Hi, the pet-shop chain we supply wants a little vibrating robot bug for cats: a beetle that scurries across the floor by itself while the cat hunts it. They'd take 300,000 a year, in red and blue to start with. They reorder at short notice and change the colour split each time, so a colour change should touch as little of the toy as possible. The back needs a pattern in a second colour that claws and teeth can't scratch off.

It has to be small enough to hook with one paw: at most 55 mm long, 18 mm wide and 20 mm high with everything that sticks out, and under 9 g. It should run forward on wood, tile and a thin rug, and clear a 1 mm step in the floor. It'll run into skirting boards all day and should bounce off them. What the chain gets back today is toys lying on their side, buzzing, so when the cat knocks it over it must get back on its feet by itself. No remote and no steering; on and off by hand is enough.

We need about an hour of running on a battery that people can find in any supermarket and change at home. There are children in these homes too, so follow the toy rules (IEC 62115): the battery comes out only with a tool, and whatever holds the cover must stay with the cover when it's undone. It's for dry rooms indoors and gets wiped, not washed.

## Design

Positions are in mm: x across from the centreline, y back from the nose, z up from the floor.

**What the cat and the shop ask for**

The hard cases are running for an hour within 9 g, and getting up after a fall. Both depend on the shaking force, so the cell and the motor come first.

**1. A cell that lasts an hour and weighs 2 g**

An AAA cell weighs about 11 g and breaks the mass limit alone. An LR41 holds less than the 50 mAh that an hour at 50 mA takes. I choose one LR44: 11.6 x 5.4 mm, 2.0 g, 120 mAh. At this drain I expect two fifths of its rating: 0.4 x 120 mAh / 50 mA = about 1 h.

**2. The cell stands on edge**

Lying flat, it doesn't leave the legs room. At the full 18 mm of width, two legs of 1.9 mm, two walls of 1.1 mm and the cell leave 0.2 mm a side. On edge, the cell takes only 5.4 mm of the width. Its height then sets the ground clearance: the bulge under it is the lowest hard point, 1.5 mm above the floor.

**3. The motor lies lengthwise, with its weight in the head**

A coin motor lying flat would shake the toy only sideways and never unload its feet. A 6 x 10 mm can lying along the toy shakes it up and down. The weight's middle is 8 mm ahead of the first legs, so it lifts the front. The cell behind largely balances the motor: about the third legs, 2.0 g x 8.7 mm stands against roughly 22 g mm of motor and weight. The switch fits between them.

**4. A dense weight, close to the bush**

- The weight is a half disc of tungsten alloy, 2.9 mm in radius and 2.6 mm long. Its unbalance is 0.72 g mm.
- Force on a fresh cell at 9,000 rpm: 0.72e-6 kg m x (942 rad/s)² = 0.64 N, against 0.074 N of toy weight.
- A steel one with the same unbalance would be 5.8 mm long. Its middle would hang 3.7 mm off the can instead of 2.05 mm, which loads the front bush harder.
- Torque needed: about 0.049 mN m, an estimate. The motor gives 0.83 mN m/A x 58 mA = 0.048 mN m, so it settles near that speed.
- Starting: lifting the weight takes 0.72 g mm x 9.81 m/s² = 0.007 mN m, and the stalled motor gives 0.095 mN m.

There is no gearing, and the only bearings are the motor's own bushes.

**5. Twelve legs, moulded in one piece with the skin**

Separate legs would mean 3.6 million small parts a year, each of which a cat can pull out. So legs, feelers, bumper and flanks are one soft moulding in TPE of 55 Shore A.

- Each leg tapers from 1.9 to 1.5 mm and curves 1.8 mm back to its foot. It grips and bends when the weight pushes down, then springs straight and carries the toy forward.
- Shared evenly, a leg sees (0.64 + 0.07) N / 12 = 0.06 N.
- The bumper stands 0.9 mm out from the head, so the toy meets a wall with rubber.

**6. Getting up again**

Torque alone can't do it: 0.095 mN m / 0.074 N shifts the toy's weight by only 1.3 mm, and from its side the toy must tip over feet that lie about 8 mm from its centre of gravity. It has to bounce on its rubber and roll over its legs. The housing therefore narrows below its seam, which leaves each leg room to fold inward. This depends on how lively the floor is.

**7. A pattern that can't be scratched off**

Print on the back would wear under claws. Instead the yellow ABS shell carries a raised fishbone, and the skin is moulded into the fields around it. The skin is 0.7 mm thick, stands 0.15 mm proud of the fishbone and turns under the shell's edge, so it is keyed as well as bonded. A new colour changes the skin's pigment only.

**8. A cover that needs a screwdriver and keeps its screw**

A snap-on cover would open without a tool. The door hooks in with a tongue at the front and takes one M1.6 x 4 screw at the tail.

- The screw is threaded over its last 1.6 mm, behind a 1.1 mm waist. The thread is driven once through a 1.3 mm hole in the door's 0.6 mm lip.
- Undone, the thread lies in a chamber 1.6 mm deep behind the lip, and the screw stays in the door.
- With the door off, 3 mm of the cell stands out for the fingers.
- The bay takes the cell either way round, so a plus and a minus are sunk into the housing beside it, 1.2 mm long and 0.2 mm deep. Their ground has to be matt, so that they show in the clear ABS; the model doesn't have that yet.

**9. Contacts that stay closed while everything shakes**

The toy is shaken at up to 0.64 N / 7.5 g = 85 m/s², which puts 0.17 N on the cell. Each spring contact presses with about 1.0 N on a 5.4 mm cell and 0.5 N on a 5.0 mm one (estimates).

**How each piece is made**

- Shell, housing, door: ABS, injection moulded, with 1° of draft on the main walls and 0.5° on ribs. Every pocket of the housing opens up or down, so it needs no slides.
- Skin: TPE injected over the finished shell, with a side slide for each row of legs.
- Contacts: 0.15 mm stainless spring steel 301, stamped in a progressive die at 600,000 a year, then nickel plated for soldering.
- Bought: motor with weight, slide switch, LR44, brass insert, screw, three wires of 0.5 mm.

**Wiring**

Cell, switch and motor form one loop. The wires run over the switch, behind the motor and away from the weight. The cell's own 3 ohm or so limits a short circuit to 1.5 V / 3 ohm = 0.5 A, so there is no fuse.

**Assembly**

1. Heat-set the insert into the housing's tail from below.
2. Press in both contacts from above.
3. Drop in the switch, with its lever through the belly.
4. Cement the motor into its two saddles.
5. Solder the wires and try the motor.
6. Put cement on the seam and lower the shell with its skin. Two pegs and a tail post locate it, and its ribs hold down motor and switch.
7. Turn over, push in the cell, hook in the door and drive the screw.

The owner services only the cell; the cemented body isn't meant to be opened.

**Check against the brief**

- Size: met, about 45.5 x 16 x 17 mm over feelers, bumper and back, against 55 x 18 x 20 mm.
- Mass: met, 7.5 g estimated against 9 g.
- 1 mm step: to be tested. The door stands 1.5 mm off the floor and sinks by about 0.2 mm when the legs bend by 6°, so it clears the edge, but the feet still have to hop up it.
- Running forward and bouncing off walls: to be tested.
- Getting up: missed on a rug, to be tested on wood and tile. On a rug I expect it to fail often, because a dead floor gives no bounce. A half-spent cell also leaves only 0.49 N. So shell and skin must change: rounder flanks, a higher back and softer legs have to be worked out within the 1 mm a side and 3 mm of height still free, and tried on a rug with a half-spent cell. Softer legs may cost speed and ground clearance.
- One hour: to be tested; the estimate, 0.96 h, has no margin. If the toy falls short, it needs a motor that draws less, and the shaking force must be worked out again.
- Battery: met for the tool and a common cell. The screw is captive as drawn, but its hold in the 0.6 mm lip under the standard's 20 N pull isn't shown and is to be tested. The polarity marks need their matt ground, and the nominal voltage must be marked at the bay too; the model has neither yet. The rest of IEC 62115 is open: drop and pull tests are to be done, and heating tests with the motor stalled and with the cell shorted.
- On and off by hand: met. The switch's lever slides 2 mm in a channel across the belly, where a fingernail reaches it.
- Colours: met, one piece changes.
- Pattern: no print to wear off; the skin's bond under claws and teeth is to be tested.
- Dry rooms: met. Wiping: missed. The toy bears only a nearly dry cloth, because the switch's window is open and nothing is sealed. People will use a damp one, so the window needs a seal round the lever, which will then slide a little harder. How it stays closed over 2 mm of travel, in a floor 1.1 mm thick, has to be worked out, and the door's joint has to be tried.
- 300,000 a year: the processes suit it.

Two more points are open. The contact's peak stress is an estimated 950 MPa, and even full-hard strip yields at about 965 MPa. That is too close for an estimate, so finger and frame must be reshaped for less stress at the same force. The shell's 1.1 mm ribs are as thick as its head wall and may leave sink marks on the gloss, so they must be thinned where they meet it.

The model that follows still has the old shell, skin and contacts, an open window and unfinished battery marks. All of these must change before release.

design.py (build123d, millimetres) builds the pieces and their assembly, and ends with product, the parts list, where each made piece names the folder of its shop programs. Its other words: bodies: what moves as one, the first standing still; joins: how the copies of a body hold; joints: a tree, each at 0 in the pose drawn; holds_by: the pair that keeps a setting, or hand, or load; flexible: thin and springy; stops: copies that meet at the end of a range; cables: drawn only; order: each copy with the way it comes from, and how far; show: about six seconds of the product at work; in_place: wound, tied or threaded where it sits; limbs: a latch, tab or flap that bends as part of its piece; yearly: how many are made in a year; spec: the ratings, loads, sizes and flows of such a product; turn: leaves its place by turning; drives: what moves each axis.

FILE: design.py
"""Vibrating beetle cat toy: a motor swings an off-centre weight, and twelve swept-back rubber legs turn the shaking into a run.

x runs across the toy, y from the nose to the tail, z up from the floor. The four mouldings share this origin.
"""
import math
from collections import namedtuple
from functools import cache

from build123d import *


# ---------------------------------------------------------------- Back and head
# A dome rises from base to top and runs from front to rear. fullness: of its plan, ahead of and behind its widest place (2 is an ellipse).
# shoulder: how high its flanks stay steep. Each slope is (lean at the foot, share of the width that stays level at the top).
Dome = namedtuple("Dome", "base top front widest crown rear half_width fullness shoulder front_slope side_slope rear_slope")
BACK = Dome(base=9.0, top=16.9, front=8.3, widest=21.5, crown=24.5, rear=43.9, half_width=7.7, fullness=(2.7, 3.0),
            shoulder=0.65, front_slope=(0.03, 0.45), side_slope=(0.02, 0.7), rear_slope=(0.03, 0.32))
HEAD = Dome(base=9.7, top=16.6, front=1.2, widest=8.0, crown=8.4, rear=13.3, half_width=7.0, fullness=(1.75, 2.0),
            shoulder=0.6, front_slope=(0.16, 0.43), side_slope=(0.02, 0.68), rear_slope=(0.03, 0.5))
SEAM_Z = HEAD.base  # the shell sits on the housing here
SKIN = 0.7
WALL, BULGE_WALL = 1.1, 1.0  # housing, door and ribs
BACK_WALL, HEAD_WALL = 1.0, 1.1
LAND = 0.55  # width of the cemented seam, and of the skin's hem under the head
DRAFT, RIB_DRAFT = 1.0, 0.5
PLAY = 0.05  # a side, for cement and along the soft skin
FIT, ROOM = 0.1, 0.2  # a side round a bought part, and where the sizes of two mouldings add up
BEAD_R, BEAD_GAP, BEAD_BITE = 0.3, 0.15, 0.04  # small beads on the shell's ribs crush where the mouldings run tight
LEAD_IN, LEAD_IN_ANGLE = 0.3, 35

# The fishbone is a raised land of the hard shell: the skin's mould shuts on it, and it keys the skin.
STRIPE_NECK, STRIPE_TAIL, STRIPE_END_Y = (4.9, 10.5), (2.6, 40.8), 41.8
STRIPE_STEP = 0.15  # the skin stands this much proud of it
BRANCHES = [  # root, knee and tip of each
    ((3.2, 17.3), (5.4, 18.7), (6.5, 20.4)),
    ((2.7, 22.7), (4.9, 24.0), (6.1, 25.7)),
    ((2.2, 28.5), (4.5, 29.7), (5.8, 31.4)),
    ((2.1, 35.0), (4.0, 36.2), (5.1, 37.9)),
]
BRANCH_WIDTHS = (1.8, 1.2, 0.5)
BRANCH_RADII = (0.5, 3.0, 0.2)
PIP_COUNT, PIP_FIRST_Y, PIP_PITCH, PIP_R, PIP_H = 6, 21.6, 3.7, 0.75, 0.35

# ---------------------------------------------------------------- Rim, feelers and legs
RIM_Z, RIM_HEIGHT, RIM_WIDTH, RIM_LEAN = 9.4, 1.6, 0.9, 0.1
RIM_WRAP = 150  # degrees to each side of the nose
LIP_RISE, LIP_HALF_WIDTH = 0.45, 2.8  # the rim arches up between the feelers
FEELER_PATH = [(1.9, 1.2, 9.5), (2.3, 0.2, 9.4), (3.2, -0.7, 9.2), (5.0, -1.1, 9.0)]
FEELER_ROOT_D, FEELER_TIP_D = 1.1, 0.7
HEM_R = 0.4  # the lower edge of the back
FEELER_FLARE, LEG_FLARE, FLARE_L = (0.15, 0.6), (0, 0.5), 2.2  # roots blend into the skin: what their two half axes gain, over that length
LEG_FIRST_Y, LEG_PITCH = 13.9, 4.25
LEG_ROOT_X = (5.9, 6.4, 6.6, 6.6, 6.4, 6.0)  # the row follows the flank
LEG_ROOTS = [(side, side * x, LEG_FIRST_Y + k * LEG_PITCH) for side in (1, -1) for k, x in enumerate(LEG_ROOT_X)]
LEG_ROOT_D, LEG_FOOT_D, FOOT_R = 1.9, 1.5, 0.5
LEG_KNEE_Z, LEG_SWEEP, LEG_SPLAY = 7.5, 1.8, 0.2  # upright above the knee, then an arc back and out
LEG_FLEX = 6  # degrees that a leg gives at most in running, 0.9 at the foot

# ---------------------------------------------------------------- Bought parts, all
MOTOR_D, MOTOR_L, MOTOR_CAP_DEPTH = 6.0, 10.0, 0.4
MOTOR_NOSE_D, MOTOR_NOSE_L, SHAFT_D, SHAFT_OUT = 2.2, 0.5, 0.8, 3.4
MOTOR_RPM, RUNNING_RPM = 9600, 9000  # at 1.5 V, and on a fresh cell
WEIGHT_R, WEIGHT_HUB_R, WEIGHT_L, WEIGHT_CORNER_R = 2.9, 1.2, 2.6, 0.3  # tungsten alloy; the motor comes with it
CRIMP_H, CRIMP_GAP = 0.65, 0.2  # its lips, closed over the shaft
WEIGHT_GAP = 0.75  # ahead of the can
SWITCH_L, SWITCH_W, SWITCH_H = 8.5, 3.7, 3.5
LEVER_L, LEVER_W, LEVER_OUT, SWITCH_TRAVEL = 2.0, 1.5, 3.0, 2.0
SWITCH_PIN_PITCH, SWITCH_PIN_W, SWITCH_PIN_T, SWITCH_PIN_L = 2.5, 0.6, 0.4, 3.2
CELL_D, CELL_H, CELL_CAP_D, CELL_CAP_H = 11.6, 5.4, 9.0, 0.4  # IEC LR44
SCREW_D, SCREW_L, SCREW_HEAD_D, SCREW_HEAD_H = 1.6, 4.0, 3.2, 1.3  # captive screw M1.6 x 4 with the head of ISO 7045
SCREW_PITCH, SCREW_THREAD_L, SCREW_WAIST_D = 0.35, 1.6, 1.1  # it is threaded at its tip only
NUT_D, NUT_H = 2.6, 3.0  # knurled heat-set insert M1.6, at the size of its hole
WIRE_D = 0.5  # 32 AWG

# ---------------------------------------------------------------- Housing and door
BELLY_Z = 3.4
FLOOR_Z = BELLY_Z + WALL
# The walls lean in from the seam, which leaves a V beside each leg: a foot folds 2.5 or more inward as the toy rolls back onto its feet.
HULL = [  # y, half width at the seam, lean of the wall, radius of the bilge
    (3.1, 4.4, DRAFT, 3.6),
    (14.5, 4.5, DRAFT, 3.6),
    (17.0, 5.0, 9, 3.4),
    (19.4, 5.5, 4, 2.4),
    (23.0, 5.5, 4, 2.4),
    (26.0, 5.35, 11, 2.0),
    (35.8, 4.8, 6, 1.6),
    (42.6, 2.5, 3, 1.3),
]
CHIN_R, TAIL_R = 1.5, 0.9
MOTOR_Y, MOTOR_Z = 8.0, 7.8  # front face of the can, and its axis
SADDLE_YS, SADDLE_DROP, MOTOR_RIB_L = (9.4, 15.8), 0.8, 4.8  # saddles below the can and ribs above it
MOTOR_STOP_W, MOTOR_STOP_T, MOTOR_STOP_H = 2.0, 0.4, 0.6
LEAD_X, LEAD_Z, WIRE_WAY_W = 1.3, 9.5, 4.4
# The lever stands 2 out of a channel across the belly. Its tip stays 0.4 above the line from chin to door, on which a paw presses the toy.
SWITCH_Y, SWITCH_Z, WINDOW_PLAY, CHANNEL_DRAFT = 21.2, 5.7, 0.5, 10
SWITCH_TOP_Z = SWITCH_Z + SWITCH_H
PRONG_X, PRONG_SIZE, WEB_L = 3.6, (1.1, 1.6), 1.8  # two prongs of the shell hold the switch down beside its pins
CELL_Y, CELL_Z = 31.1, 8.35
BAY_HALF_W, BAY_R, CRADLE_R = CELL_H / 2 + 0.15, CELL_D / 2 + FIT, CELL_D / 2 + PLAY
CELL_RIB_OFFSET, CELL_RIB_L, CELL_SEAT_W = 3.6, 4.0, 5.0
DOOR_Y, DOOR_Z, DOOR_SWING = 25.1, 5.6, 35  # with the door off, 3 of the cell stand out for the fingers
LEDGE_Z = DOOR_Z + 0.6  # the contacts stand on this level
MARK_X, MARK_L, MARK_W, MARK_DEPTH = 3.65, 1.2, 0.3, 0.2  # polarity marks, between the bay and the housing's flank
TONGUE_W, TONGUE_REACH, TONGUE_PLAY = 4.0, 0.7, 0.15
# The M1.6 thread is driven once through a lip of the door, whose hole is 0.8 of its diameter, and the waist then runs free in that hole.
# Undone, the thread lies in the chamber behind the lip, clear of the nut, and the screw stays with the door.
SCREW_Y, KEEPER_D, KEEPER_T, CHAMBER_D = 39.8, 1.3, 0.6, 1.8
POST_D, POST_Z = NUT_D - 2 * FIT, DOOR_Z + NUT_H + LEAD_IN  # the shell's tail post enters the nut's hole from above
PEG_X, PEG_Y, PEG_D, PEG_HOLE_D, PEG_POST_D = 5.2, 8.0, 1.0, 1.25, 1.6

# ---------------------------------------------------------------- Contacts
# A finger hangs from the top bar of a closed frame and meets the cell at its centre. The frame lies on the wall on both sides of
# that place, so the force goes straight into the wall, and the barbs carry none of it.
CONTACT_T, CONTACT_W, CONTACT_H, CONTACT_CORNER_R = 0.15, 5.6, 6.9, 0.5
CONTACT_BAR, CONTACT_SILL = 1.1, 0.65  # the frame above and below the finger
CONTACT_X = 3.6  # its back lies on the wall here
FINGER_W, FINGER_GAP, FINGER_BITE = 2.2, 0.5, 0.02
FINGER_ROOT = CONTACT_H - CONTACT_BAR - FINGER_GAP
FINGER_ANGLE, FINGER_TIP_ANGLE, FINGER_TIP_L, FINGER_BEND_R = 15, 50, 1.2, 0.6
# Finger and frame together give 2.7 N a mm: 1.0 N at 950 MPa on a cell of 5.4, and 0.5 N on one of 5.0.
# The cell would ring between them at 300 Hz, far above the motor's speed.
FINGER_FREE = 7  # degrees further than it sits against the cell, 0.37 at the crest
BARB_X, BARB_L, BARB_H, BARB_BITE = 0.8, 1.2, 0.35, 0.22
SOLDER_HOLE_D, SOLDER_HOLE_X = 0.5, CONTACT_H - 0.6
TAB_Y = (CONTACT_W / 2 + FINGER_W / 2 + FINGER_GAP) / 2  # middle of each side of the frame
GROOVE_LIP = 0.6

STANDING, HANGING = (Align.CENTER, Align.CENTER, Align.MIN), (Align.CENTER, Align.CENTER, Align.MAX)
CELL_PLANE = Plane((0, CELL_Y, CELL_Z), x_dir=(0, 1, 0), z_dir=(1, 0, 0))


# ================================================================ Shared forms
def ease(t, a, b, c, d):
    """A cubic Bezier curve's value."""
    return (1 - t) ** 3 * a + 3 * t * (1 - t) ** 2 * b + 3 * t * t * (1 - t) * c + t**3 * d


def oval_point(angle, a, b, fullness):
    """A point on a superellipse with half axes a and b."""
    c, s = math.cos(math.radians(angle)), math.sin(math.radians(angle))
    reach = (abs(c) ** fullness + abs(s) ** fullness) ** (-1 / fullness)
    return a * c * reach, b * s * reach


def contour(dome, t=0.0, inset=0.0):
    """The level line of a dome, from t = 0 at its foot to 1 at its crown. It starts at the rear."""
    def left(slope):
        return ease(t, 1, 1 - slope[0], slope[1], 0)

    front = dome.crown + (dome.front + inset - dome.crown) * left(dome.front_slope)
    rear = dome.crown + (dome.rear - inset - dome.crown) * left(dome.rear_slope)
    widest = dome.crown + (dome.widest - dome.crown) * left((0, 0))
    half_width = (dome.half_width - inset) * left(dome.side_slope)
    z = dome.base + (dome.top - inset - dome.base) * ease(t, 0, dome.shoulder, 1, 1)
    points = []
    for angle in range(0, 360, 15):
        behind = not 90 < angle < 270
        fullness = 2 + (dome.fullness[behind] - 2) * (1 - t * t)
        along, across = oval_point(angle, rear - widest if behind else widest - front, half_width, fullness)
        points.append(Vector(across, widest + along, z))
    return Edge.make_spline(points, periodic=True, parameters=list(range(len(points) + 1)))


@cache
def dome_body(dome, inset=0.0):
    """The dome as a solid, less a wall of that inset."""
    return Solid.make_loft([Wire([contour(dome, 0.98 * k / 12, inset)]) for k in range(13)])


def head_plan(inset):
    """The foot of the head as a face on z = 0."""
    return Pos(0, 0, -HEAD.base) * Face(Wire([contour(HEAD, 0, inset)]))


def hull_plan(inset):
    """The housing's rim as a face on z = 0."""
    side = [(half - inset, y) for y, half, *_ in HULL]
    side[0], side[-1] = (side[0][0], side[0][1] + inset), (side[-1][0], side[-1][1] - inset)
    with BuildSketch() as plan:
        Polygon(*side, *[(-x, y) for x, y in reversed(side)], align=None)
        fillet(plan.vertices().group_by(Axis.Y)[0], CHIN_R - inset)
        fillet(plan.vertices().group_by(Axis.Y)[-1], TAIL_R - inset)
    return plan.sketch


def hull_section(y, half, lean, radius, wall, rake, top):
    """A U across the housing, which narrows from the seam down. rake drafts an end wall."""
    bottom = BELLY_Z + wall

    def corner(side, z):
        drop = SEAM_Z - z
        return Vector(side * (half - wall - drop * math.tan(math.radians(lean))), y + rake * drop * math.tan(math.radians(DRAFT)), z)

    face = Face(Wire.make_polygon([corner(1, top), corner(1, bottom), corner(-1, bottom), corner(-1, top)]))
    return face.fillet_2d(radius - wall, face.vertices().group_by(Axis.Z)[0]).outer_wire()


def hull_loft(rows, wall, top):
    """The housing's shape through those rows, less a wall, up to the level top."""
    rakes = [1] + [0] * (len(rows) - 2) + [-1]
    return Solid.make_loft([hull_section(*row, wall, rake, top) for row, rake in zip(rows, rakes)], ruled=True)


@cache
def hull_body():
    """Housing and door together, as one solid block."""
    with BuildPart() as hull:
        add(hull_loft(HULL, 0, SEAM_Z))
        for end, radius in ((0, CHIN_R), (-1, TAIL_R)):
            face = hull.faces().sort_by(Axis.Y)[end]
            fillet(face.edges().sort_by(Axis.Z)[:-1], radius)
    return hull.part


def stripe_plan():
    """The fishbone from above."""
    side = [(*STRIPE_NECK, 0)]
    for root, knee, tip in BRANCHES:
        root, knee, tip = Vector(root), Vector(knee), Vector(tip)
        across = (Vector(0, 1), (tip - root).normalized().rotate(Axis.Z, 90), (tip - knee).normalized().rotate(Axis.Z, 90))
        stations = list(zip((root, knee, tip), across, BRANCH_WIDTHS, BRANCH_RADII))
        for way, run in ((-1, stations), (1, reversed(stations))):
            for middle, normal, width, radius in run:
                corner = middle + normal * (way * width / 2)
                side.append((corner.X, corner.Y, radius))
    side.append((*STRIPE_TAIL, 2 * BRANCH_RADII[0]))
    corners = [*side, (0, STRIPE_END_Y, BRANCH_RADII[1]), *[(-x, y, radius) for x, y, radius in reversed(side)]]
    with BuildSketch() as plan:
        with BuildLine():
            FilletPolyline(*[(x, y) for x, y, _ in corners], radius=[radius for _, _, radius in corners[1:-1]])
            Line(corners[-1][:2], corners[0][:2])
        make_face()
    return plan.sketch


@cache
def stripe_prism():
    with BuildPart() as prism:
        with BuildSketch(Plane.XY.offset(SEAM_Z)):
            add(stripe_plan())
        extrude(amount=BACK.top, dir=(0, 0, 1))
    return prism.part


@cache
def shell_core_body():
    """What the skin lies on: the head, and the back less the skin's thickness."""
    with BuildPart() as core:
        add(dome_body(BACK, SKIN))
        split(bisect_by=Plane.XY.offset(SEAM_Z))
        add(dome_body(HEAD))
    return core.part


@cache
def pips():
    """The row of small bumps along the spine."""
    balls = []
    for k in range(PIP_COUNT):
        y = PIP_FIRST_Y + k * PIP_PITCH
        spine = max(point.Z for point, _ in dome_body(BACK, STRIPE_STEP).find_intersection_points(Axis((0, y, 0), (0, 0, 1))))
        balls.append(Pos(0, y, spine + PIP_H - PIP_R) * Rot(0, 90, 0) * Solid.make_sphere(PIP_R))
    return balls


@cache
def back_body():
    """The back with its rounded hem."""
    with BuildPart() as back:
        add(dome_body(BACK))
        fillet(back.faces().sort_by(Axis.Z)[0].edges(), HEM_R)
    return back.part


def rod(path, root_d, tip_d, tip_r, flare):
    """A tapering round rod along a path, with a flared root and a rounded tip."""
    rings = []
    across = Vector(0, 0, 1) if abs((path % 0).Z) < 0.5 else Vector(1, 0, 0)
    for share in (k / 12 for k in range(13)):
        heading = path % share
        plane = Plane(path @ share, x_dir=across - heading * across.dot(heading), z_dir=heading)
        radius, blend = (root_d + (tip_d - root_d) * share) / 2, max(1 - share * path.length / FLARE_L, 0) ** 2
        ring = [plane.from_local_coords(oval_point(turn, *[radius + gain * blend for gain in flare], 2)) for turn in range(0, 360, 30)]
        rings.append(Wire([Edge.make_spline(ring, periodic=True, parameters=list(range(len(ring) + 1)))]))
    solid = Solid.make_loft(rings)
    return solid.fillet(tip_r, solid.faces().filter_by(GeomType.PLANE).sort_by_distance(path @ 1)[0].edges())


@cache
def leg_body(side):
    """One leg, with its root over the origin and its foot on the floor."""
    top = SEAM_Z - SKIN / 3
    path = Edge.make_bezier((0, 0, top), (0, 0, LEG_KNEE_Z), (0, 0, LEG_KNEE_Z / 2), (side * LEG_SPLAY, LEG_SWEEP, 0))
    leg = rod(path, LEG_ROOT_D, LEG_FOOT_D, FOOT_R, LEG_FLARE)
    return Pos(0, 0, -leg.bounding_box().min.Z) * leg


@cache
def rim_body():
    """The bumper round the head."""
    foot = contour(HEAD)
    rings = []
    for angle in range(-RIM_WRAP, RIM_WRAP + 1, 6):
        at = 0.5 + angle / 360
        point = foot.position_at(at)
        outward = foot.tangent_at(at).cross(Vector(0, 0, -1))
        from_nose = abs(angle) / 360 * foot.length
        rise = LIP_RISE * math.cos(math.pi / 2 * min(from_nose / LIP_HALF_WIDTH, 1)) ** 2
        middle = Vector(point.X, point.Y, RIM_Z + rise)
        section = [oval_point(turn, RIM_WIDTH, RIM_HEIGHT / 2, 4) for turn in range(180, 540, 20)]
        rings.append(Wire([Edge.make_spline([middle + outward * (u - RIM_LEAN * v) + Vector(0, 0, v) for u, v in section], periodic=True)]))
    return Solid.make_loft(rings)


@cache
def soft_trim():
    """Rim, feelers and legs."""
    paths = [Edge.make_spline([Vector(side * x, y, z) for x, y, z in FEELER_PATH]) for side in (1, -1)]
    feelers = [rod(path, FEELER_ROOT_D, FEELER_TIP_D, 0.4 * FEELER_TIP_D, FEELER_FLARE) for path in paths]
    return [rim_body(), *feelers, *[Pos(x, y) * leg_body(side) for side, x, y in LEG_ROOTS]]


@cache
def mouth_body():
    """The opening in the skin's underside, in which the housing sits."""
    with BuildPart() as mouth:
        with BuildSketch(Plane.XY.offset(SEAM_Z)):
            add(hull_plan(-PLAY))
            add(head_plan(LAND - PLAY))
        extrude(amount=2, dir=(0, 0, -1))
    return mouth.part


@cache
def shell_outside():
    """The shell as a solid block."""
    with BuildPart() as block:
        add(dome_body(BACK, STRIPE_STEP))
        add(stripe_prism(), mode=Mode.INTERSECT)
        add(shell_core_body())
        add(pips())
    return block.part


def along_motor(y):
    """A plane across the motor's axis that looks toward the tail."""
    return Plane((0, y, MOTOR_Z), x_dir=(1, 0, 0), z_dir=(0, 1, 0))


def both_sides(x, y):
    return (x, y), (-x, y)


# ================================================================ Shell: yellow ABS
@cache
def shell_ribs():
    """All that hangs from the roof, drawn on up through it."""
    rise = BACK.top - BELLY_Z
    with BuildPart() as ribs:
        with BuildSketch(Plane.XY.offset(SEAM_Z + LEAD_IN)):  # two ribs close over the motor
            with Locations(*[(0, y) for y in SADDLE_YS]):
                Rectangle(MOTOR_RIB_L, WALL)
        extrude(amount=rise, taper=-RIB_DRAFT)
        with BuildSketch(along_motor(MOTOR_Y)):
            Circle(MOTOR_D / 2 + BEAD_GAP)
            with Locations((0, -(MOTOR_D / 2 - BEAD_BITE + BEAD_R))):
                Circle(BEAD_R, mode=Mode.SUBTRACT)
        extrude(amount=MOTOR_L, mode=Mode.SUBTRACT)

        with BuildSketch(Plane.XY.offset(CELL_Z + BAY_R / 2)):  # two ribs stop the cell
            with Locations((0, CELL_Y - CELL_RIB_OFFSET), (0, CELL_Y + CELL_RIB_OFFSET)):
                Rectangle(CELL_RIB_L, WALL)
        extrude(amount=rise, taper=-RIB_DRAFT)

        with BuildSketch(Plane.XY.offset(SWITCH_TOP_Z + BEAD_GAP)):  # prongs hold the switch down
            with Locations(*both_sides(PRONG_X, SWITCH_Y)):
                Rectangle(*PRONG_SIZE)
        extrude(amount=rise, taper=-RIB_DRAFT)
        with BuildSketch(Plane.XZ.offset(-SWITCH_Y)):
            with Locations(*both_sides(PRONG_X, SWITCH_TOP_Z - BEAD_BITE + BEAD_R)):
                Circle(BEAD_R)
        extrude(amount=WALL / 2, both=True)

        with BuildSketch(Plane.XY.offset(SEAM_Z + LEAD_IN)):  # webs tie the prongs and the tail post to the wall
            with Locations(*both_sides(PRONG_X + WEB_L / 2, SWITCH_Y)):
                Rectangle(WEB_L, WALL)
            with Locations((0, SCREW_Y + POST_D / 2)):
                Rectangle(WEB_L, WEB_L)
        extrude(amount=rise, taper=-RIB_DRAFT)

        with BuildSketch(Plane.XY.offset(LEDGE_Z + CONTACT_H + ROOM)):  # pads keep the contacts in their grooves
            with Locations(*both_sides(CONTACT_X + LEAD_IN, CELL_Y)):
                Rectangle(WEB_L, WALL)
        extrude(amount=rise, taper=-RIB_DRAFT)

        with BuildSketch(Plane.XY.offset(SEAM_Z)):  # posts carry the pegs
            with Locations(*both_sides(PEG_X + LEAD_IN, PEG_Y)):
                SlotOverall(PEG_POST_D + 2 * LEAD_IN, PEG_POST_D)
        extrude(amount=rise, taper=-RIB_DRAFT)

        with BuildSketch(Plane.XY.offset(POST_Z)):  # the tail post locates the tail
            with Locations((0, SCREW_Y)):
                Circle(POST_D / 2)
        extrude(amount=rise, taper=-RIB_DRAFT)
    return ribs.part


@cache
def shell_room():
    """The hollow under the back and the head, between the ribs."""
    with BuildPart() as room:
        with BuildSketch(Plane.XY.offset(SEAM_Z - LEAD_IN)):
            add(hull_plan(LAND))
        extrude(amount=BACK.top - BACK.base, taper=DRAFT)
        add(dome_body(BACK, SKIN + BACK_WALL), mode=Mode.INTERSECT)
        add(dome_body(HEAD._replace(base=SEAM_Z - LEAD_IN / 2), HEAD_WALL))
        add(shell_ribs(), mode=Mode.SUBTRACT)
        with Locations(CELL_PLANE):  # room over the cell, so that the door always shuts
            Cylinder(CRADLE_R + ROOM, CELL_SEAT_W)
        split(bisect_by=Plane.XY.offset(SEAM_Z))
    return room.part


@cache
def shell_stubs():
    """What reaches down into the housing: prongs, tail post and pegs."""
    with BuildPart() as stubs:
        with Locations(*[(x, y, SEAM_Z) for x, y in both_sides(PEG_X, PEG_Y)]):
            Cylinder(PEG_D / 2, WALL, align=HANGING)
        chamfer(stubs.edges().group_by(Axis.Z)[0], LEAD_IN / 2)
        add(shell_ribs())
        split(bisect_by=Plane.XY.offset(SEAM_Z), keep=Keep.BOTTOM)
    return stubs.part


def make_shell():
    with BuildPart() as shell:
        add(shell_outside())
        add(shell_room(), mode=Mode.SUBTRACT)
        add(shell_stubs())
    return shell.part


# ================================================================ Skin: TPE of 55 Shore A, of a grade that bonds to ABS
def make_skin():
    with BuildPart() as skin:
        add(back_body())
        add(stripe_prism(), mode=Mode.SUBTRACT)
        add(soft_trim())
        add(shell_core_body(), mode=Mode.SUBTRACT)
        add(mouth_body(), mode=Mode.SUBTRACT)
    return skin.part


# ================================================================ Housing and door: clear ABS
@cache
def housing_outside():
    """The hull with the deck that closes the head from below, less the switch's channel and the door's place."""
    with BuildPart() as block:
        add(hull_body())
        with BuildSketch(Plane.XY.offset(SEAM_Z)):
            add(head_plan(LAND))
        extrude(amount=WALL, dir=(0, 0, -1))
        with BuildSketch(Plane.XY.offset(SWITCH_Z - WALL)):  # a fingernail reaches the lever along this channel
            with Locations((0, SWITCH_Y)):
                Rectangle(2 * BACK.half_width, SWITCH_W - 2 * ROOM)
        extrude(amount=-SWITCH_Z, taper=-CHANNEL_DRAFT, mode=Mode.SUBTRACT)
        with Locations((0, DOOR_Y, DOOR_Z)):
            Box(2 * BACK.half_width, BACK.rear, DOOR_Z, align=(Align.CENTER, Align.MIN, Align.MAX), mode=Mode.SUBTRACT)
        with Locations((0, SCREW_Y, DOOR_Z)):  # lead-in for the nut
            Cone(NUT_D / 2 + ROOM, NUT_D / 2 - ROOM, 2 * LEAD_IN, align=STANDING, mode=Mode.SUBTRACT)
    return block.part


@cache
def motor_trough():
    """The front room, with the motor's saddles and its front stop."""
    (nose_y, *nose), waist, (_, *shoulder) = HULL[:3]
    end = (MOTOR_Y + MOTOR_L + ROOM, *shoulder)
    with BuildPart() as saddles:
        with BuildSketch(Plane.XY.offset(MOTOR_Z - SADDLE_DROP)):
            with Locations(*[(0, y) for y in SADDLE_YS]):
                Rectangle(2 * BACK.half_width, WALL)
            with Locations((0, (MOTOR_Y - MOTOR_STOP_T + SADDLE_YS[0]) / 2)):
                Rectangle(MOTOR_STOP_W, SADDLE_YS[0] - MOTOR_Y + MOTOR_STOP_T)
        extrude(amount=-(MOTOR_Z - BELLY_Z), taper=-RIB_DRAFT)
        with BuildSketch(along_motor(MOTOR_Y)):
            Circle(MOTOR_D / 2 + PLAY)
        extrude(amount=MOTOR_L, mode=Mode.SUBTRACT)
        with BuildSketch(along_motor(MOTOR_Y)):
            Circle(MOTOR_D / 2 - MOTOR_STOP_H)
        extrude(amount=-2 * MOTOR_STOP_T, mode=Mode.SUBTRACT)
    with BuildPart() as trough:
        add(hull_loft([(nose_y + WALL, *nose), waist, end], WALL, SEAM_Z + 1))
        fillet(trough.faces().sort_by(Axis.Y)[0].edges().sort_by(Axis.Z)[:-1], CHIN_R - WALL)
        add(saddles.part, mode=Mode.SUBTRACT)
    return trough.part


@cache
def housing_room():
    """All pockets and openings of the housing."""
    above = SEAM_Z + 1
    groove = CONTACT_W / 2 + BARB_H - BARB_BITE
    cored_from, cored_to = SWITCH_Y + SWITCH_W / 2 + FIT + WALL + ROOM, CELL_Y - groove - WALL

    with BuildPart() as room:
        add(motor_trough())

        with BuildSketch(Plane.XY.offset(SWITCH_Z)):  # switch pocket
            with Locations((0, SWITCH_Y)):
                RectangleRounded(SWITCH_L + 2 * FIT, SWITCH_W + 2 * FIT, FIT)
        extrude(amount=above - SWITCH_Z, taper=-RIB_DRAFT)
        with BuildSketch(Plane.XY.offset(SWITCH_Z - WALL - LEAD_IN)):  # window for its lever
            with Locations((0, SWITCH_Y)):
                RectangleRounded(LEVER_L + SWITCH_TRAVEL + 2 * WINDOW_PLAY, LEVER_W + 2 * WINDOW_PLAY, LEAD_IN)
        extrude(amount=2 * WALL, taper=-DRAFT)
        with BuildSketch(Plane.XY.offset(SWITCH_TOP_Z)):  # way for the wires, through both of its bulkheads
            with Locations((0, SWITCH_Y)):
                Rectangle(WIRE_WAY_W, SWITCH_W + 3 * WALL)
        extrude(amount=above - SWITCH_TOP_Z, taper=-DRAFT)

        with BuildSketch(Plane.XY.offset(DOOR_Z - LEAD_IN)):  # bay for an IEC LR44, open below
            with Locations((0, CELL_Y)):
                RectangleRounded(2 * BAY_HALF_W, 2 * BAY_R, LEAD_IN)
        extrude(amount=above - DOOR_Z + LEAD_IN, taper=-RIB_DRAFT)
        with BuildSketch(Plane.XY.offset(FLOOR_Z)):  # notch for the door's tongue
            with Locations((0, DOOR_Y)):
                Rectangle(TONGUE_W + 2 * TONGUE_PLAY, 2 * (TONGUE_REACH + TONGUE_PLAY))
        extrude(amount=above - FLOOR_Z, taper=-RIB_DRAFT)
        with BuildSketch(Plane.XY.offset(DOOR_Z - LEAD_IN)):  # polarity marks: plus beside the cell's can, minus beside its cap
            with Locations(*both_sides(MARK_X, CELL_Y)):
                Rectangle(MARK_W, MARK_L)
            with Locations((MARK_X, CELL_Y)):
                Rectangle(MARK_L, MARK_W)
        extrude(amount=LEAD_IN + MARK_DEPTH)
        with BuildSketch(Plane.XY.offset(LEDGE_Z)):
            with Locations((0, (cored_from + cored_to) / 2)):  # cored out beside the cell
                RectangleRounded(2 * CONTACT_X, cored_to - cored_from, WALL / 2)
            with Locations((0, CELL_Y)):  # dovetail grooves for the contacts
                mouth, heel = CONTACT_X - CONTACT_T - PLAY - GROOVE_LIP, CONTACT_X - CONTACT_T - PLAY
                half = [(mouth, groove - GROOVE_LIP), (heel, groove), (CONTACT_X, groove)]
                half += [(x, -y) for x, y in reversed(half)]
                Polygon(*reversed(half + [(-x, y) for x, y in reversed(half)]), align=None)
        extrude(amount=above - LEDGE_Z, taper=-RIB_DRAFT)

        with Locations((0, SCREW_Y, above)):  # hole for the M1.6 heat-set nut, and for the shell's tail post above it
            Cylinder(NUT_D / 2, above - DOOR_Z + LEAD_IN, align=HANGING)

        with Locations(*[(x, y, above) for x, y in both_sides(PEG_X, PEG_Y)]):  # holes for the shell's pegs
            Cylinder(PEG_HOLE_D / 2, above - SEAM_Z + WALL + LEAD_IN, align=HANGING)

        with BuildSketch(Plane.XY.offset(SEAM_Z - LEAD_IN)):  # lead-ins
            with Locations((0, SWITCH_Y)):
                Rectangle(SWITCH_L + 2 * FIT, SWITCH_W + 2 * FIT)
            with Locations((0, SCREW_Y)):
                Circle(NUT_D / 2)
        extrude(amount=2 * LEAD_IN, taper=-LEAD_IN_ANGLE)
    return room.part


def make_housing():
    with BuildPart() as housing:
        add(housing_outside())
        add(housing_room(), mode=Mode.SUBTRACT)
    return housing.part


def cell_disc(radius, half_width, edge_r):
    """A disc about the cell's axis. It thickens toward its middle, which gives its lower part draft."""
    hub = half_width + radius * math.tan(math.radians(DRAFT))
    with BuildPart() as disc:
        with BuildSketch(Plane(CELL_PLANE.origin)) as section:
            Polygon((-hub, 0), (hub, 0), (half_width, radius), (-half_width, radius), align=None)
            fillet(section.vertices().group_by(Axis.Y)[-1], edge_r)
        revolve(axis=Axis(CELL_PLANE.origin, CELL_PLANE.z_dir))
    return disc.part


@cache
def door_outside():
    """The hull's rear floor with a bulge for the cell, and the tongue that hooks over the housing's floor."""
    front, tip, under = DOOR_Y + ROOM, DOOR_Y - TONGUE_REACH, FLOOR_Z + TONGUE_PLAY
    with BuildPart() as block:
        add(hull_body())
        add(cell_disc(CRADLE_R + BULGE_WALL, BAY_HALF_W + BULGE_WALL, BULGE_WALL))
        with BuildSketch(Plane.YZ):  # its front edge leans back, so that the door can swing
            Polygon((front + FLOOR_Z * math.tan(math.radians(DOOR_SWING)), 0), (BACK.rear, 0), (BACK.rear, DOOR_Z), (front, DOOR_Z),
                    (front, FLOOR_Z), align=None)
        extrude(amount=BACK.half_width, both=True, mode=Mode.INTERSECT)
        with BuildSketch(Plane.YZ):
            Polygon((tip + LEAD_IN, under), (front, under), (front, DOOR_Z), (tip, DOOR_Z), (tip, under + LEAD_IN), align=None)
        extrude(amount=TONGUE_W / 2, both=True)
        with Locations((0, SCREW_Y, BELLY_Z)):  # lead-in for the screw
            Cone(KEEPER_D / 2 + FIT, KEEPER_D / 2 - FIT, 2 * FIT, align=STANDING, mode=Mode.SUBTRACT)
    return block.part


@cache
def door_room():
    """The cell's cradle, and the screw's lip and chamber."""
    mouth = math.sqrt(CRADLE_R**2 - (CELL_Z - DOOR_Z + 2 * LEAD_IN) ** 2)
    with BuildPart() as room:
        add(cell_disc(CRADLE_R, BAY_HALF_W, LEAD_IN))
        with BuildSketch(Plane.YZ):  # the cradle's front opens out, and swings clear of the cell
            Polygon((CELL_Y - mouth + FIT, DOOR_Z - 2 * LEAD_IN), (CELL_Y, DOOR_Z), (CELL_Y - mouth - WALL, DOOR_Z + FIT), align=None)
        extrude(amount=BAY_HALF_W - FIT, both=True)
        with Locations((0, SCREW_Y, BELLY_Z - LEAD_IN)):
            Cylinder(KEEPER_D / 2, DOOR_Z - BELLY_Z, align=STANDING)
        with BuildSketch(Plane.XY.offset(BELLY_Z + KEEPER_T)):
            with Locations((0, SCREW_Y)):
                Circle(CHAMBER_D / 2)
        extrude(amount=DOOR_Z - BELLY_Z, taper=-RIB_DRAFT)
    return room.part


def make_door():
    with BuildPart() as door:
        add(door_outside())
        add(door_room(), mode=Mode.SUBTRACT)
    return door.part


# ================================================================ Contact: stainless spring strip
def finger_length():
    """From the finger's root to its crest, so that the crest lies on the cell's face."""
    radius = FINGER_BEND_R + CONTACT_T / 2
    half_bend = math.radians(FINGER_TIP_ANGLE / 2)
    rounding = radius * (math.cos(half_bend - math.radians(FINGER_ANGLE)) / math.cos(half_bend) - 1)
    return (CONTACT_X - CELL_H / 2 + FINGER_BITE - CONTACT_T + rounding) / math.sin(math.radians(FINGER_ANGLE))


def make_contact():
    """A barbed frame with a solder hole in each top corner, and the spring finger that hangs in it. x runs up the toy."""
    edge, window = CONTACT_W / 2, CONTACT_H - CONTACT_BAR - CONTACT_SILL
    start = FINGER_ROOT + FINGER_GAP / 2
    with BuildPart() as contact:
        with BuildSketch():
            RectangleRounded(CONTACT_H, CONTACT_W, CONTACT_CORNER_R, align=(Align.MIN, Align.CENTER))
            with Locations((CONTACT_SILL, 0)):
                Rectangle(start - CONTACT_SILL, FINGER_W + FINGER_GAP, align=(Align.MIN, Align.CENTER), mode=Mode.SUBTRACT)
            with Locations(*[(CONTACT_SILL + window / 2, side * (FINGER_W + FINGER_GAP) / 2) for side in (1, -1)]):
                SlotOverall(window, FINGER_GAP, mode=Mode.SUBTRACT)
            barb = Polygon((BARB_X, edge), (BARB_X + BARB_L, edge), (BARB_X + BARB_L - BARB_H, edge + BARB_H), (BARB_X + BARB_L / 2, edge + BARB_H), align=None)
            mirror(barb, about=Plane.XZ)
            with Locations((SOLDER_HOLE_X, TAB_Y), (SOLDER_HOLE_X, -TAB_Y)):
                Circle(SOLDER_HOLE_D / 2, mode=Mode.SUBTRACT)
        extrude(amount=CONTACT_T)

        root = Vector(FINGER_ROOT, CONTACT_T / 2)
        crest = root - Vector(finger_length(), 0).rotate(Axis.Z, -FINGER_ANGLE)
        tip = crest - Vector(FINGER_TIP_L, 0).rotate(Axis.Z, FINGER_TIP_ANGLE - FINGER_ANGLE)
        with BuildSketch(Plane.XZ):
            with BuildLine():
                FilletPolyline((start, CONTACT_T / 2), root, crest, tip, radius=FINGER_BEND_R + CONTACT_T / 2)
            trace(line_width=CONTACT_T)
        extrude(amount=FINGER_W / 2, both=True)
    return contact.part


# ================================================================ Bought parts
def make_motor_can():
    with BuildPart() as can:
        Cylinder(MOTOR_D / 2, MOTOR_L, align=HANGING)
        fillet(can.edges().group_by(Axis.Z)[-1], 0.3)
        Cylinder(MOTOR_NOSE_D / 2, MOTOR_NOSE_L, align=STANDING)  # front bush
        with Locations((0, 0, -MOTOR_L)):  # the end cap lies inside the rolled rim
            Cylinder(MOTOR_D / 2 - 0.5, MOTOR_CAP_DEPTH, align=STANDING, mode=Mode.SUBTRACT)
        with Locations((0, 0, MOTOR_NOSE_L)):
            Hole(SHAFT_D / 2 + 0.02, MOTOR_L - 1.5)
    return can.part


def make_motor_shaft():
    with BuildPart() as shaft:
        with Locations((0, 0, SHAFT_OUT)):
            Cylinder(SHAFT_D / 2, SHAFT_OUT + MOTOR_L - 2.1, align=HANGING)
        chamfer(shaft.edges().group_by(Axis.Z)[-1], 0.1)
    return shaft.part


def make_weight():
    with BuildPart() as weight:  # a half disc on a hub
        with BuildSketch() as outline:
            Circle(WEIGHT_R)
            Rectangle(2 * WEIGHT_R + 1, WEIGHT_R + 1, align=(Align.CENTER, Align.MIN), mode=Mode.SUBTRACT)
            Circle(WEIGHT_HUB_R)
            fillet(outline.vertices(), WEIGHT_CORNER_R)
            with Locations((0, CRIMP_H)):
                Rectangle(2 * WEIGHT_HUB_R, WEIGHT_HUB_R, align=(Align.CENTER, Align.MIN), mode=Mode.SUBTRACT)
            Rectangle(CRIMP_GAP, WEIGHT_HUB_R, align=(Align.CENTER, Align.MIN), mode=Mode.SUBTRACT)
            Circle(SHAFT_D / 2, mode=Mode.SUBTRACT)
        extrude(amount=WEIGHT_L)
    return weight.part


def make_switch_body():
    with BuildPart() as body:
        Box(SWITCH_L - 0.4, SWITCH_W - 0.4, SWITCH_H, align=STANDING)  # base
        with Locations((0, 0, SWITCH_H)):
            Box(SWITCH_L, SWITCH_W, SWITCH_H - 0.8, align=HANGING)  # steel frame folded round it
            Box(LEVER_L + SWITCH_TRAVEL, LEVER_W + 0.2, 1, align=HANGING, mode=Mode.SUBTRACT)
        with GridLocations(SWITCH_PIN_PITCH, 0, 3, 1):
            Box(SWITCH_PIN_W, SWITCH_PIN_T, SWITCH_PIN_L, align=HANGING)
    return body.part


def make_switch_lever():
    with BuildPart() as lever:  # at the off end of its travel
        with Locations((-SWITCH_TRAVEL / 2, 0, SWITCH_H + LEVER_OUT)):
            Box(LEVER_L, LEVER_W, LEVER_OUT + 0.95, align=HANGING)
    return lever.part


def make_cell():
    with BuildPart() as cell:  # the can is plus, the cap at +z minus
        with Locations((0, 0, -CELL_H / 2)):
            Cylinder(CELL_D / 2, CELL_H - CELL_CAP_H, align=STANDING)
        fillet(cell.edges().filter_by(GeomType.CIRCLE), 0.5)
        Cylinder(CELL_CAP_D / 2, CELL_H / 2, align=STANDING)
        fillet(cell.edges().group_by(Axis.Z)[-1], 0.3)
    return cell.part


def make_screw():
    with BuildPart() as screw:
        Cylinder(SCREW_HEAD_D / 2, SCREW_HEAD_H, align=STANDING)
        fillet(screw.edges().group_by(Axis.Z)[-1], 0.7)
        Cylinder(SCREW_WAIST_D / 2, SCREW_L, align=HANGING)
        with Locations((0, 0, -SCREW_L)):
            Cylinder(SCREW_D / 2, SCREW_THREAD_L, align=STANDING)
        chamfer(screw.edges().group_by(Axis.Z)[0], 0.2)
        with BuildSketch(Plane.XY.offset(SCREW_HEAD_H)):  # cross recess
            Rectangle(1.7, 0.4)
            Rectangle(0.4, 1.7)
        extrude(amount=-0.8, taper=8, mode=Mode.SUBTRACT)
    return screw.part


def make_nut():
    with BuildPart() as nut:
        Cylinder(NUT_D / 2, NUT_H, align=HANGING)
        Hole(SCREW_D / 2)
    return nut.part


# ================================================================ Assembly
def motor_place(ahead=0.0):
    return Plane((0, MOTOR_Y - ahead, MOTOR_Z), x_dir=(1, 0, 0), z_dir=(0, -1, 0)).location


def contact_place(side):
    return Plane((side * CONTACT_X, CELL_Y, LEDGE_Z), x_dir=(0, 0, 1), z_dir=(-side, 0, 0)).location


SWITCH_PLACE = Location((0, SWITCH_Y, SWITCH_TOP_Z), (180, 0, 0))

if __name__ == "__main__":
    contact = make_contact()
    assembly = Compound(children=[
        Location() * make_housing(),  # Housing-1
        Location() * make_shell(),  # Shell-1
        Location() * make_skin(),  # Skin-1
        Location() * make_door(),  # Door-1
        motor_place() * make_motor_can(),  # Motor can-1
        motor_place() * make_motor_shaft(),  # Motor shaft-1
        motor_place(WEIGHT_GAP) * make_weight(),  # Weight-1
        SWITCH_PLACE * make_switch_body(),  # Switch body-1
        SWITCH_PLACE * make_switch_lever(),  # Switch lever-1
        *[contact_place(side) * contact for side in (1, -1)],  # Contact
        Location((0, CELL_Y, CELL_Z), (0, -90, 0)) * make_cell(),  # Cell-1
        Location((0, SCREW_Y, DOOR_Z), (180, 0, 0)) * make_nut(),  # Nut-1
        Location((0, SCREW_Y, BELLY_Z), (180, 0, 0)) * make_screw(),  # Screw-1
    ])

MOTOR = f"coreless vibration motor 6 x 10 with tungsten weight, 1.5 V, 0.065 A, 10 ohm, {MOTOR_RPM} rpm"
SWITCH = "slide switch SPDT, 8.5 x 3.7, 2 mm travel, lever 3, 0.5 A"
UP, DOWN, AFT = [0, 0, 1], [0, 0, -1], [0, 1, 0]
LEG_NAMES = [f"{side} leg {k + 1}" for side in ("left", "right") for k in range(len(LEG_ROOT_X))]
LEG_HINGE_Z = RIM_Z - RIM_HEIGHT / 2 - LEAD_IN
CAP_Y = MOTOR_Y + MOTOR_L - MOTOR_CAP_DEPTH
TAB_X, TAB_Z = CONTACT_X + WIRE_D / 2, LEDGE_Z + SOLDER_HOLE_X


def to_tab(side):
    """The last stretch of a wire: past the cell's rim to the front solder tab of that side's contact."""
    return [["body", [side * 2.3, DOOR_Y - 1, TAB_Z], [side * 0.7, 0.7, 0]],
            ["body", [side * TAB_X, CELL_Y - TAB_Y - 1.2, TAB_Z], AFT],
            ["body", [side * TAB_X, CELL_Y - TAB_Y, TAB_Z], AFT]]


def stride(turn):
    return [{"move": {"motor": 360 * turn + angle, **{leg: flex for leg in LEG_NAMES}}, "seconds": 0.25, "steady": True}
            for angle, flex in ((180, 0), (360, LEG_FLEX))]


product = {
    "name": "Vibrating beetle cat toy",
    "yearly": 300000,
    "pieces": {
        "Shell": {"folder": "shell", "material": "ABS", "finish": "#f8f64a plastic"},
        "Skin": {"folder": "skin", "material": "TPE", "finish": "#f22c36 plastic"},
        "Housing": {"folder": "housing", "material": "ABS", "finish": "clear"},
        "Door": {"folder": "door", "material": "ABS", "finish": "clear"},
        "Contact": {"folder": "contact", "material": "stainless spring steel 301", "finish": "nickel", "flexible": True},
        "Motor can": {"bought": MOTOR, "material": "steel, nickel plated", "finish": "nickel", "grams": 1.15},
        "Motor shaft": {"bought": MOTOR, "material": "stainless steel", "finish": "steel", "grams": 0.06},
        "Weight": {"bought": MOTOR, "material": "tungsten alloy", "finish": "steel", "grams": 0.64},
        "Switch body": {"bought": SWITCH, "material": "zinc steel", "finish": "zinc steel", "grams": 0.24},
        "Switch lever": {"bought": SWITCH, "material": "pom", "finish": "black plastic", "grams": 0.04},
        "Cell": {"bought": "alkaline button cell LR44, 1.5 V, 0.12 Ah", "material": "steel, nickel plated", "finish": "nickel", "grams": 2.0},
        "Nut": {"bought": "INSERT M1.6x3"},
        "Screw": {"bought": "captive screw M1.6 x 4, cross-recessed pan head, waisted shank, nylon patch", "material": "zinc steel",
                  "finish": "zinc steel", "grams": 0.11,
                  "threads": [{"male": True, "d": SCREW_D, "pitch": SCREW_PITCH, "from": [0, 0, SCREW_THREAD_L - SCREW_L], "to": [0, 0, -SCREW_L]}]},
    },
    "bodies": {"body": ["Housing-1"], "rotor": ["Motor shaft-1", "Weight-1"], "slider": ["Switch lever-1"]},
    "joins": [
        ["Skin-1", "Shell-1", "overmould"],
        ["Shell-1", "Housing-1", "glue"],
        ["Motor can-1", "Housing-1", "glue"],  # a drop in each saddle, so that the can neither turns nor rattles
        ["Nut-1", "Housing-1", "press"],  # set with a hot tip, so that the ABS flows into its knurl
        ["Contact-1", "Housing-1", "press"],
        ["Contact-2", "Housing-1", "press"],
    ],
    "joints": [
        {"name": "motor", "type": "hinge", "on": "body", "moves": "rotor", "at": [0, MOTOR_Y, MOTOR_Z], "axis": AFT},
        {"name": "switch", "type": "slide", "on": "body", "moves": "slider", "at": [0, SWITCH_Y, SWITCH_Z], "axis": [1, 0, 0],
         "range": [0, SWITCH_TRAVEL], "holds_by": ["Switch lever-1", "Switch body-1"]},  # the switch's own detent
    ],
    "stops": [{"joint": "switch", "at": at, "between": ["Switch lever-1", "Switch body-1"]} for at in (0, SWITCH_TRAVEL)],
    "limbs": [
        {"name": name, "of": "Skin-1", "box": [[x - 1.4, y - 1.1, -1], [x + 1.4, y + LEG_PITCH - 1.2, LEG_HINGE_Z]],
         "at": [x, y, LEG_HINGE_Z], "axis": [1, 0, 0], "range": [0, LEG_FLEX]}
        for name, (_, x, y) in zip(LEG_NAMES, LEG_ROOTS)
    ],
    # The weight's unbalance is 0.72 g mm. The motor (10 ohm, 0.83 mN m an ampere) runs behind the cell's own 3 ohm, and its load goes
    # with the square of its speed. Fresh cell, 1.55 V: 58 mA, 9000 rpm, 0.64 N, over eight times the toy's weight. Half spent, 1.3 V:
    # 46 mA, 7900 rpm, 0.49 N. That has to bounce a fallen toy on its rubber rim until it rolls back over its folding legs; on a rug it will often fail.
    "drives": [{"joint": "motor", "by": ["Motor can-1", "Motor shaft-1"], "rated": 0.000048, "peak": 0.000095, "speed": RUNNING_RPM * 6, "brake": False}],
    # One rail: the LR44 gives 1.5 V, 0.05 A on average and 0.12 A stalled; the switch bears 0.5 A and the 32 AWG wires 0.5 A.
    # At this drain it yields about 0.05 Ah, two fifths of its rating: one hour.
    # The cell's own resistance holds a short circuit to about 0.5 A, so there is no fuse.
    # Cell's can (plus) - left contact - link wire - switch's middle pin - its left pin - red lead - motor - blue lead - right contact - cell's cap.
    # The switch is the only stop. There is no board, brake, encoder or sensor. The wires are soldered
    "cables": [
        {"d": WIRE_D, "finish": "red plastic", "through": [
            ["body", [0, SWITCH_Y + SWITCH_PIN_T / 2, SWITCH_TOP_Z + SWITCH_PIN_L - WIRE_D], AFT], *to_tab(1)]},
        {"d": WIRE_D, "finish": "red plastic", "through": [
            ["body", [LEAD_X, CAP_Y, LEAD_Z], AFT],
            ["body", [SWITCH_PIN_PITCH, SWITCH_Y - SWITCH_PIN_T / 2, LEAD_Z], [0.6, 0.8, 0]]]},
        {"d": WIRE_D, "finish": "blue plastic", "through": [
            ["body", [-LEAD_X, CAP_Y, LEAD_Z], AFT],
            ["body", [-SWITCH_PIN_PITCH / 2, SWITCH_Y, LEAD_Z + 1], [0, 0.85, 0.5]], *to_tab(-1)]},
    ],
    "order": [
        {"put": ["Housing-1"]},
        {"put": ["Nut-1"], "from": DOWN, "travel": 8},
        {"put": ["Contact-1", "Contact-2"], "from": UP, "travel": 8},
        {"put": ["Switch body-1", "Switch lever-1"], "from": UP, "travel": 10},
        {"put": ["Motor can-1", "Motor shaft-1", "Weight-1"], "from": UP, "travel": 10},
        # The three wires are soldered now, while the housing is open.
        {"group": "top", "steps": [
            {"put": ["Shell-1"]},
            {"put": ["Skin-1"], "in_place": "poured"}]},  # it is injected over the shell in a second mould
        {"put": ["@top"], "from": UP, "travel": 16},
        {"put": ["Cell-1"], "from": DOWN, "travel": 16},
        {"put": ["Door-1"], "turn": {"at": [0, DOOR_Y, FLOOR_Z], "axis": [1, 0, 0], "angle": -DOOR_SWING},
         "path": [[0, 0.5, -0.6], [0, 0, -8]]},
        {"put": ["Screw-1"], "from": DOWN, "travel": 8},  # it forms its way through the door's lip, and stays in the door from then on
    ],
    "show": [
        {"move": {"switch": SWITCH_TRAVEL}, "seconds": 0.6},
        *[step for turn in range(10) for step in stride(turn)],
        {"move": {"switch": 0, **{leg: 0 for leg in LEG_NAMES}}, "seconds": 0.6},
    ],
    "spec": {
        "size": [16, 45.5, 17],
        "grams": 7.5,
        "volts": 1.5, "watts": 0.08, "run_hours": 1,
    },
}
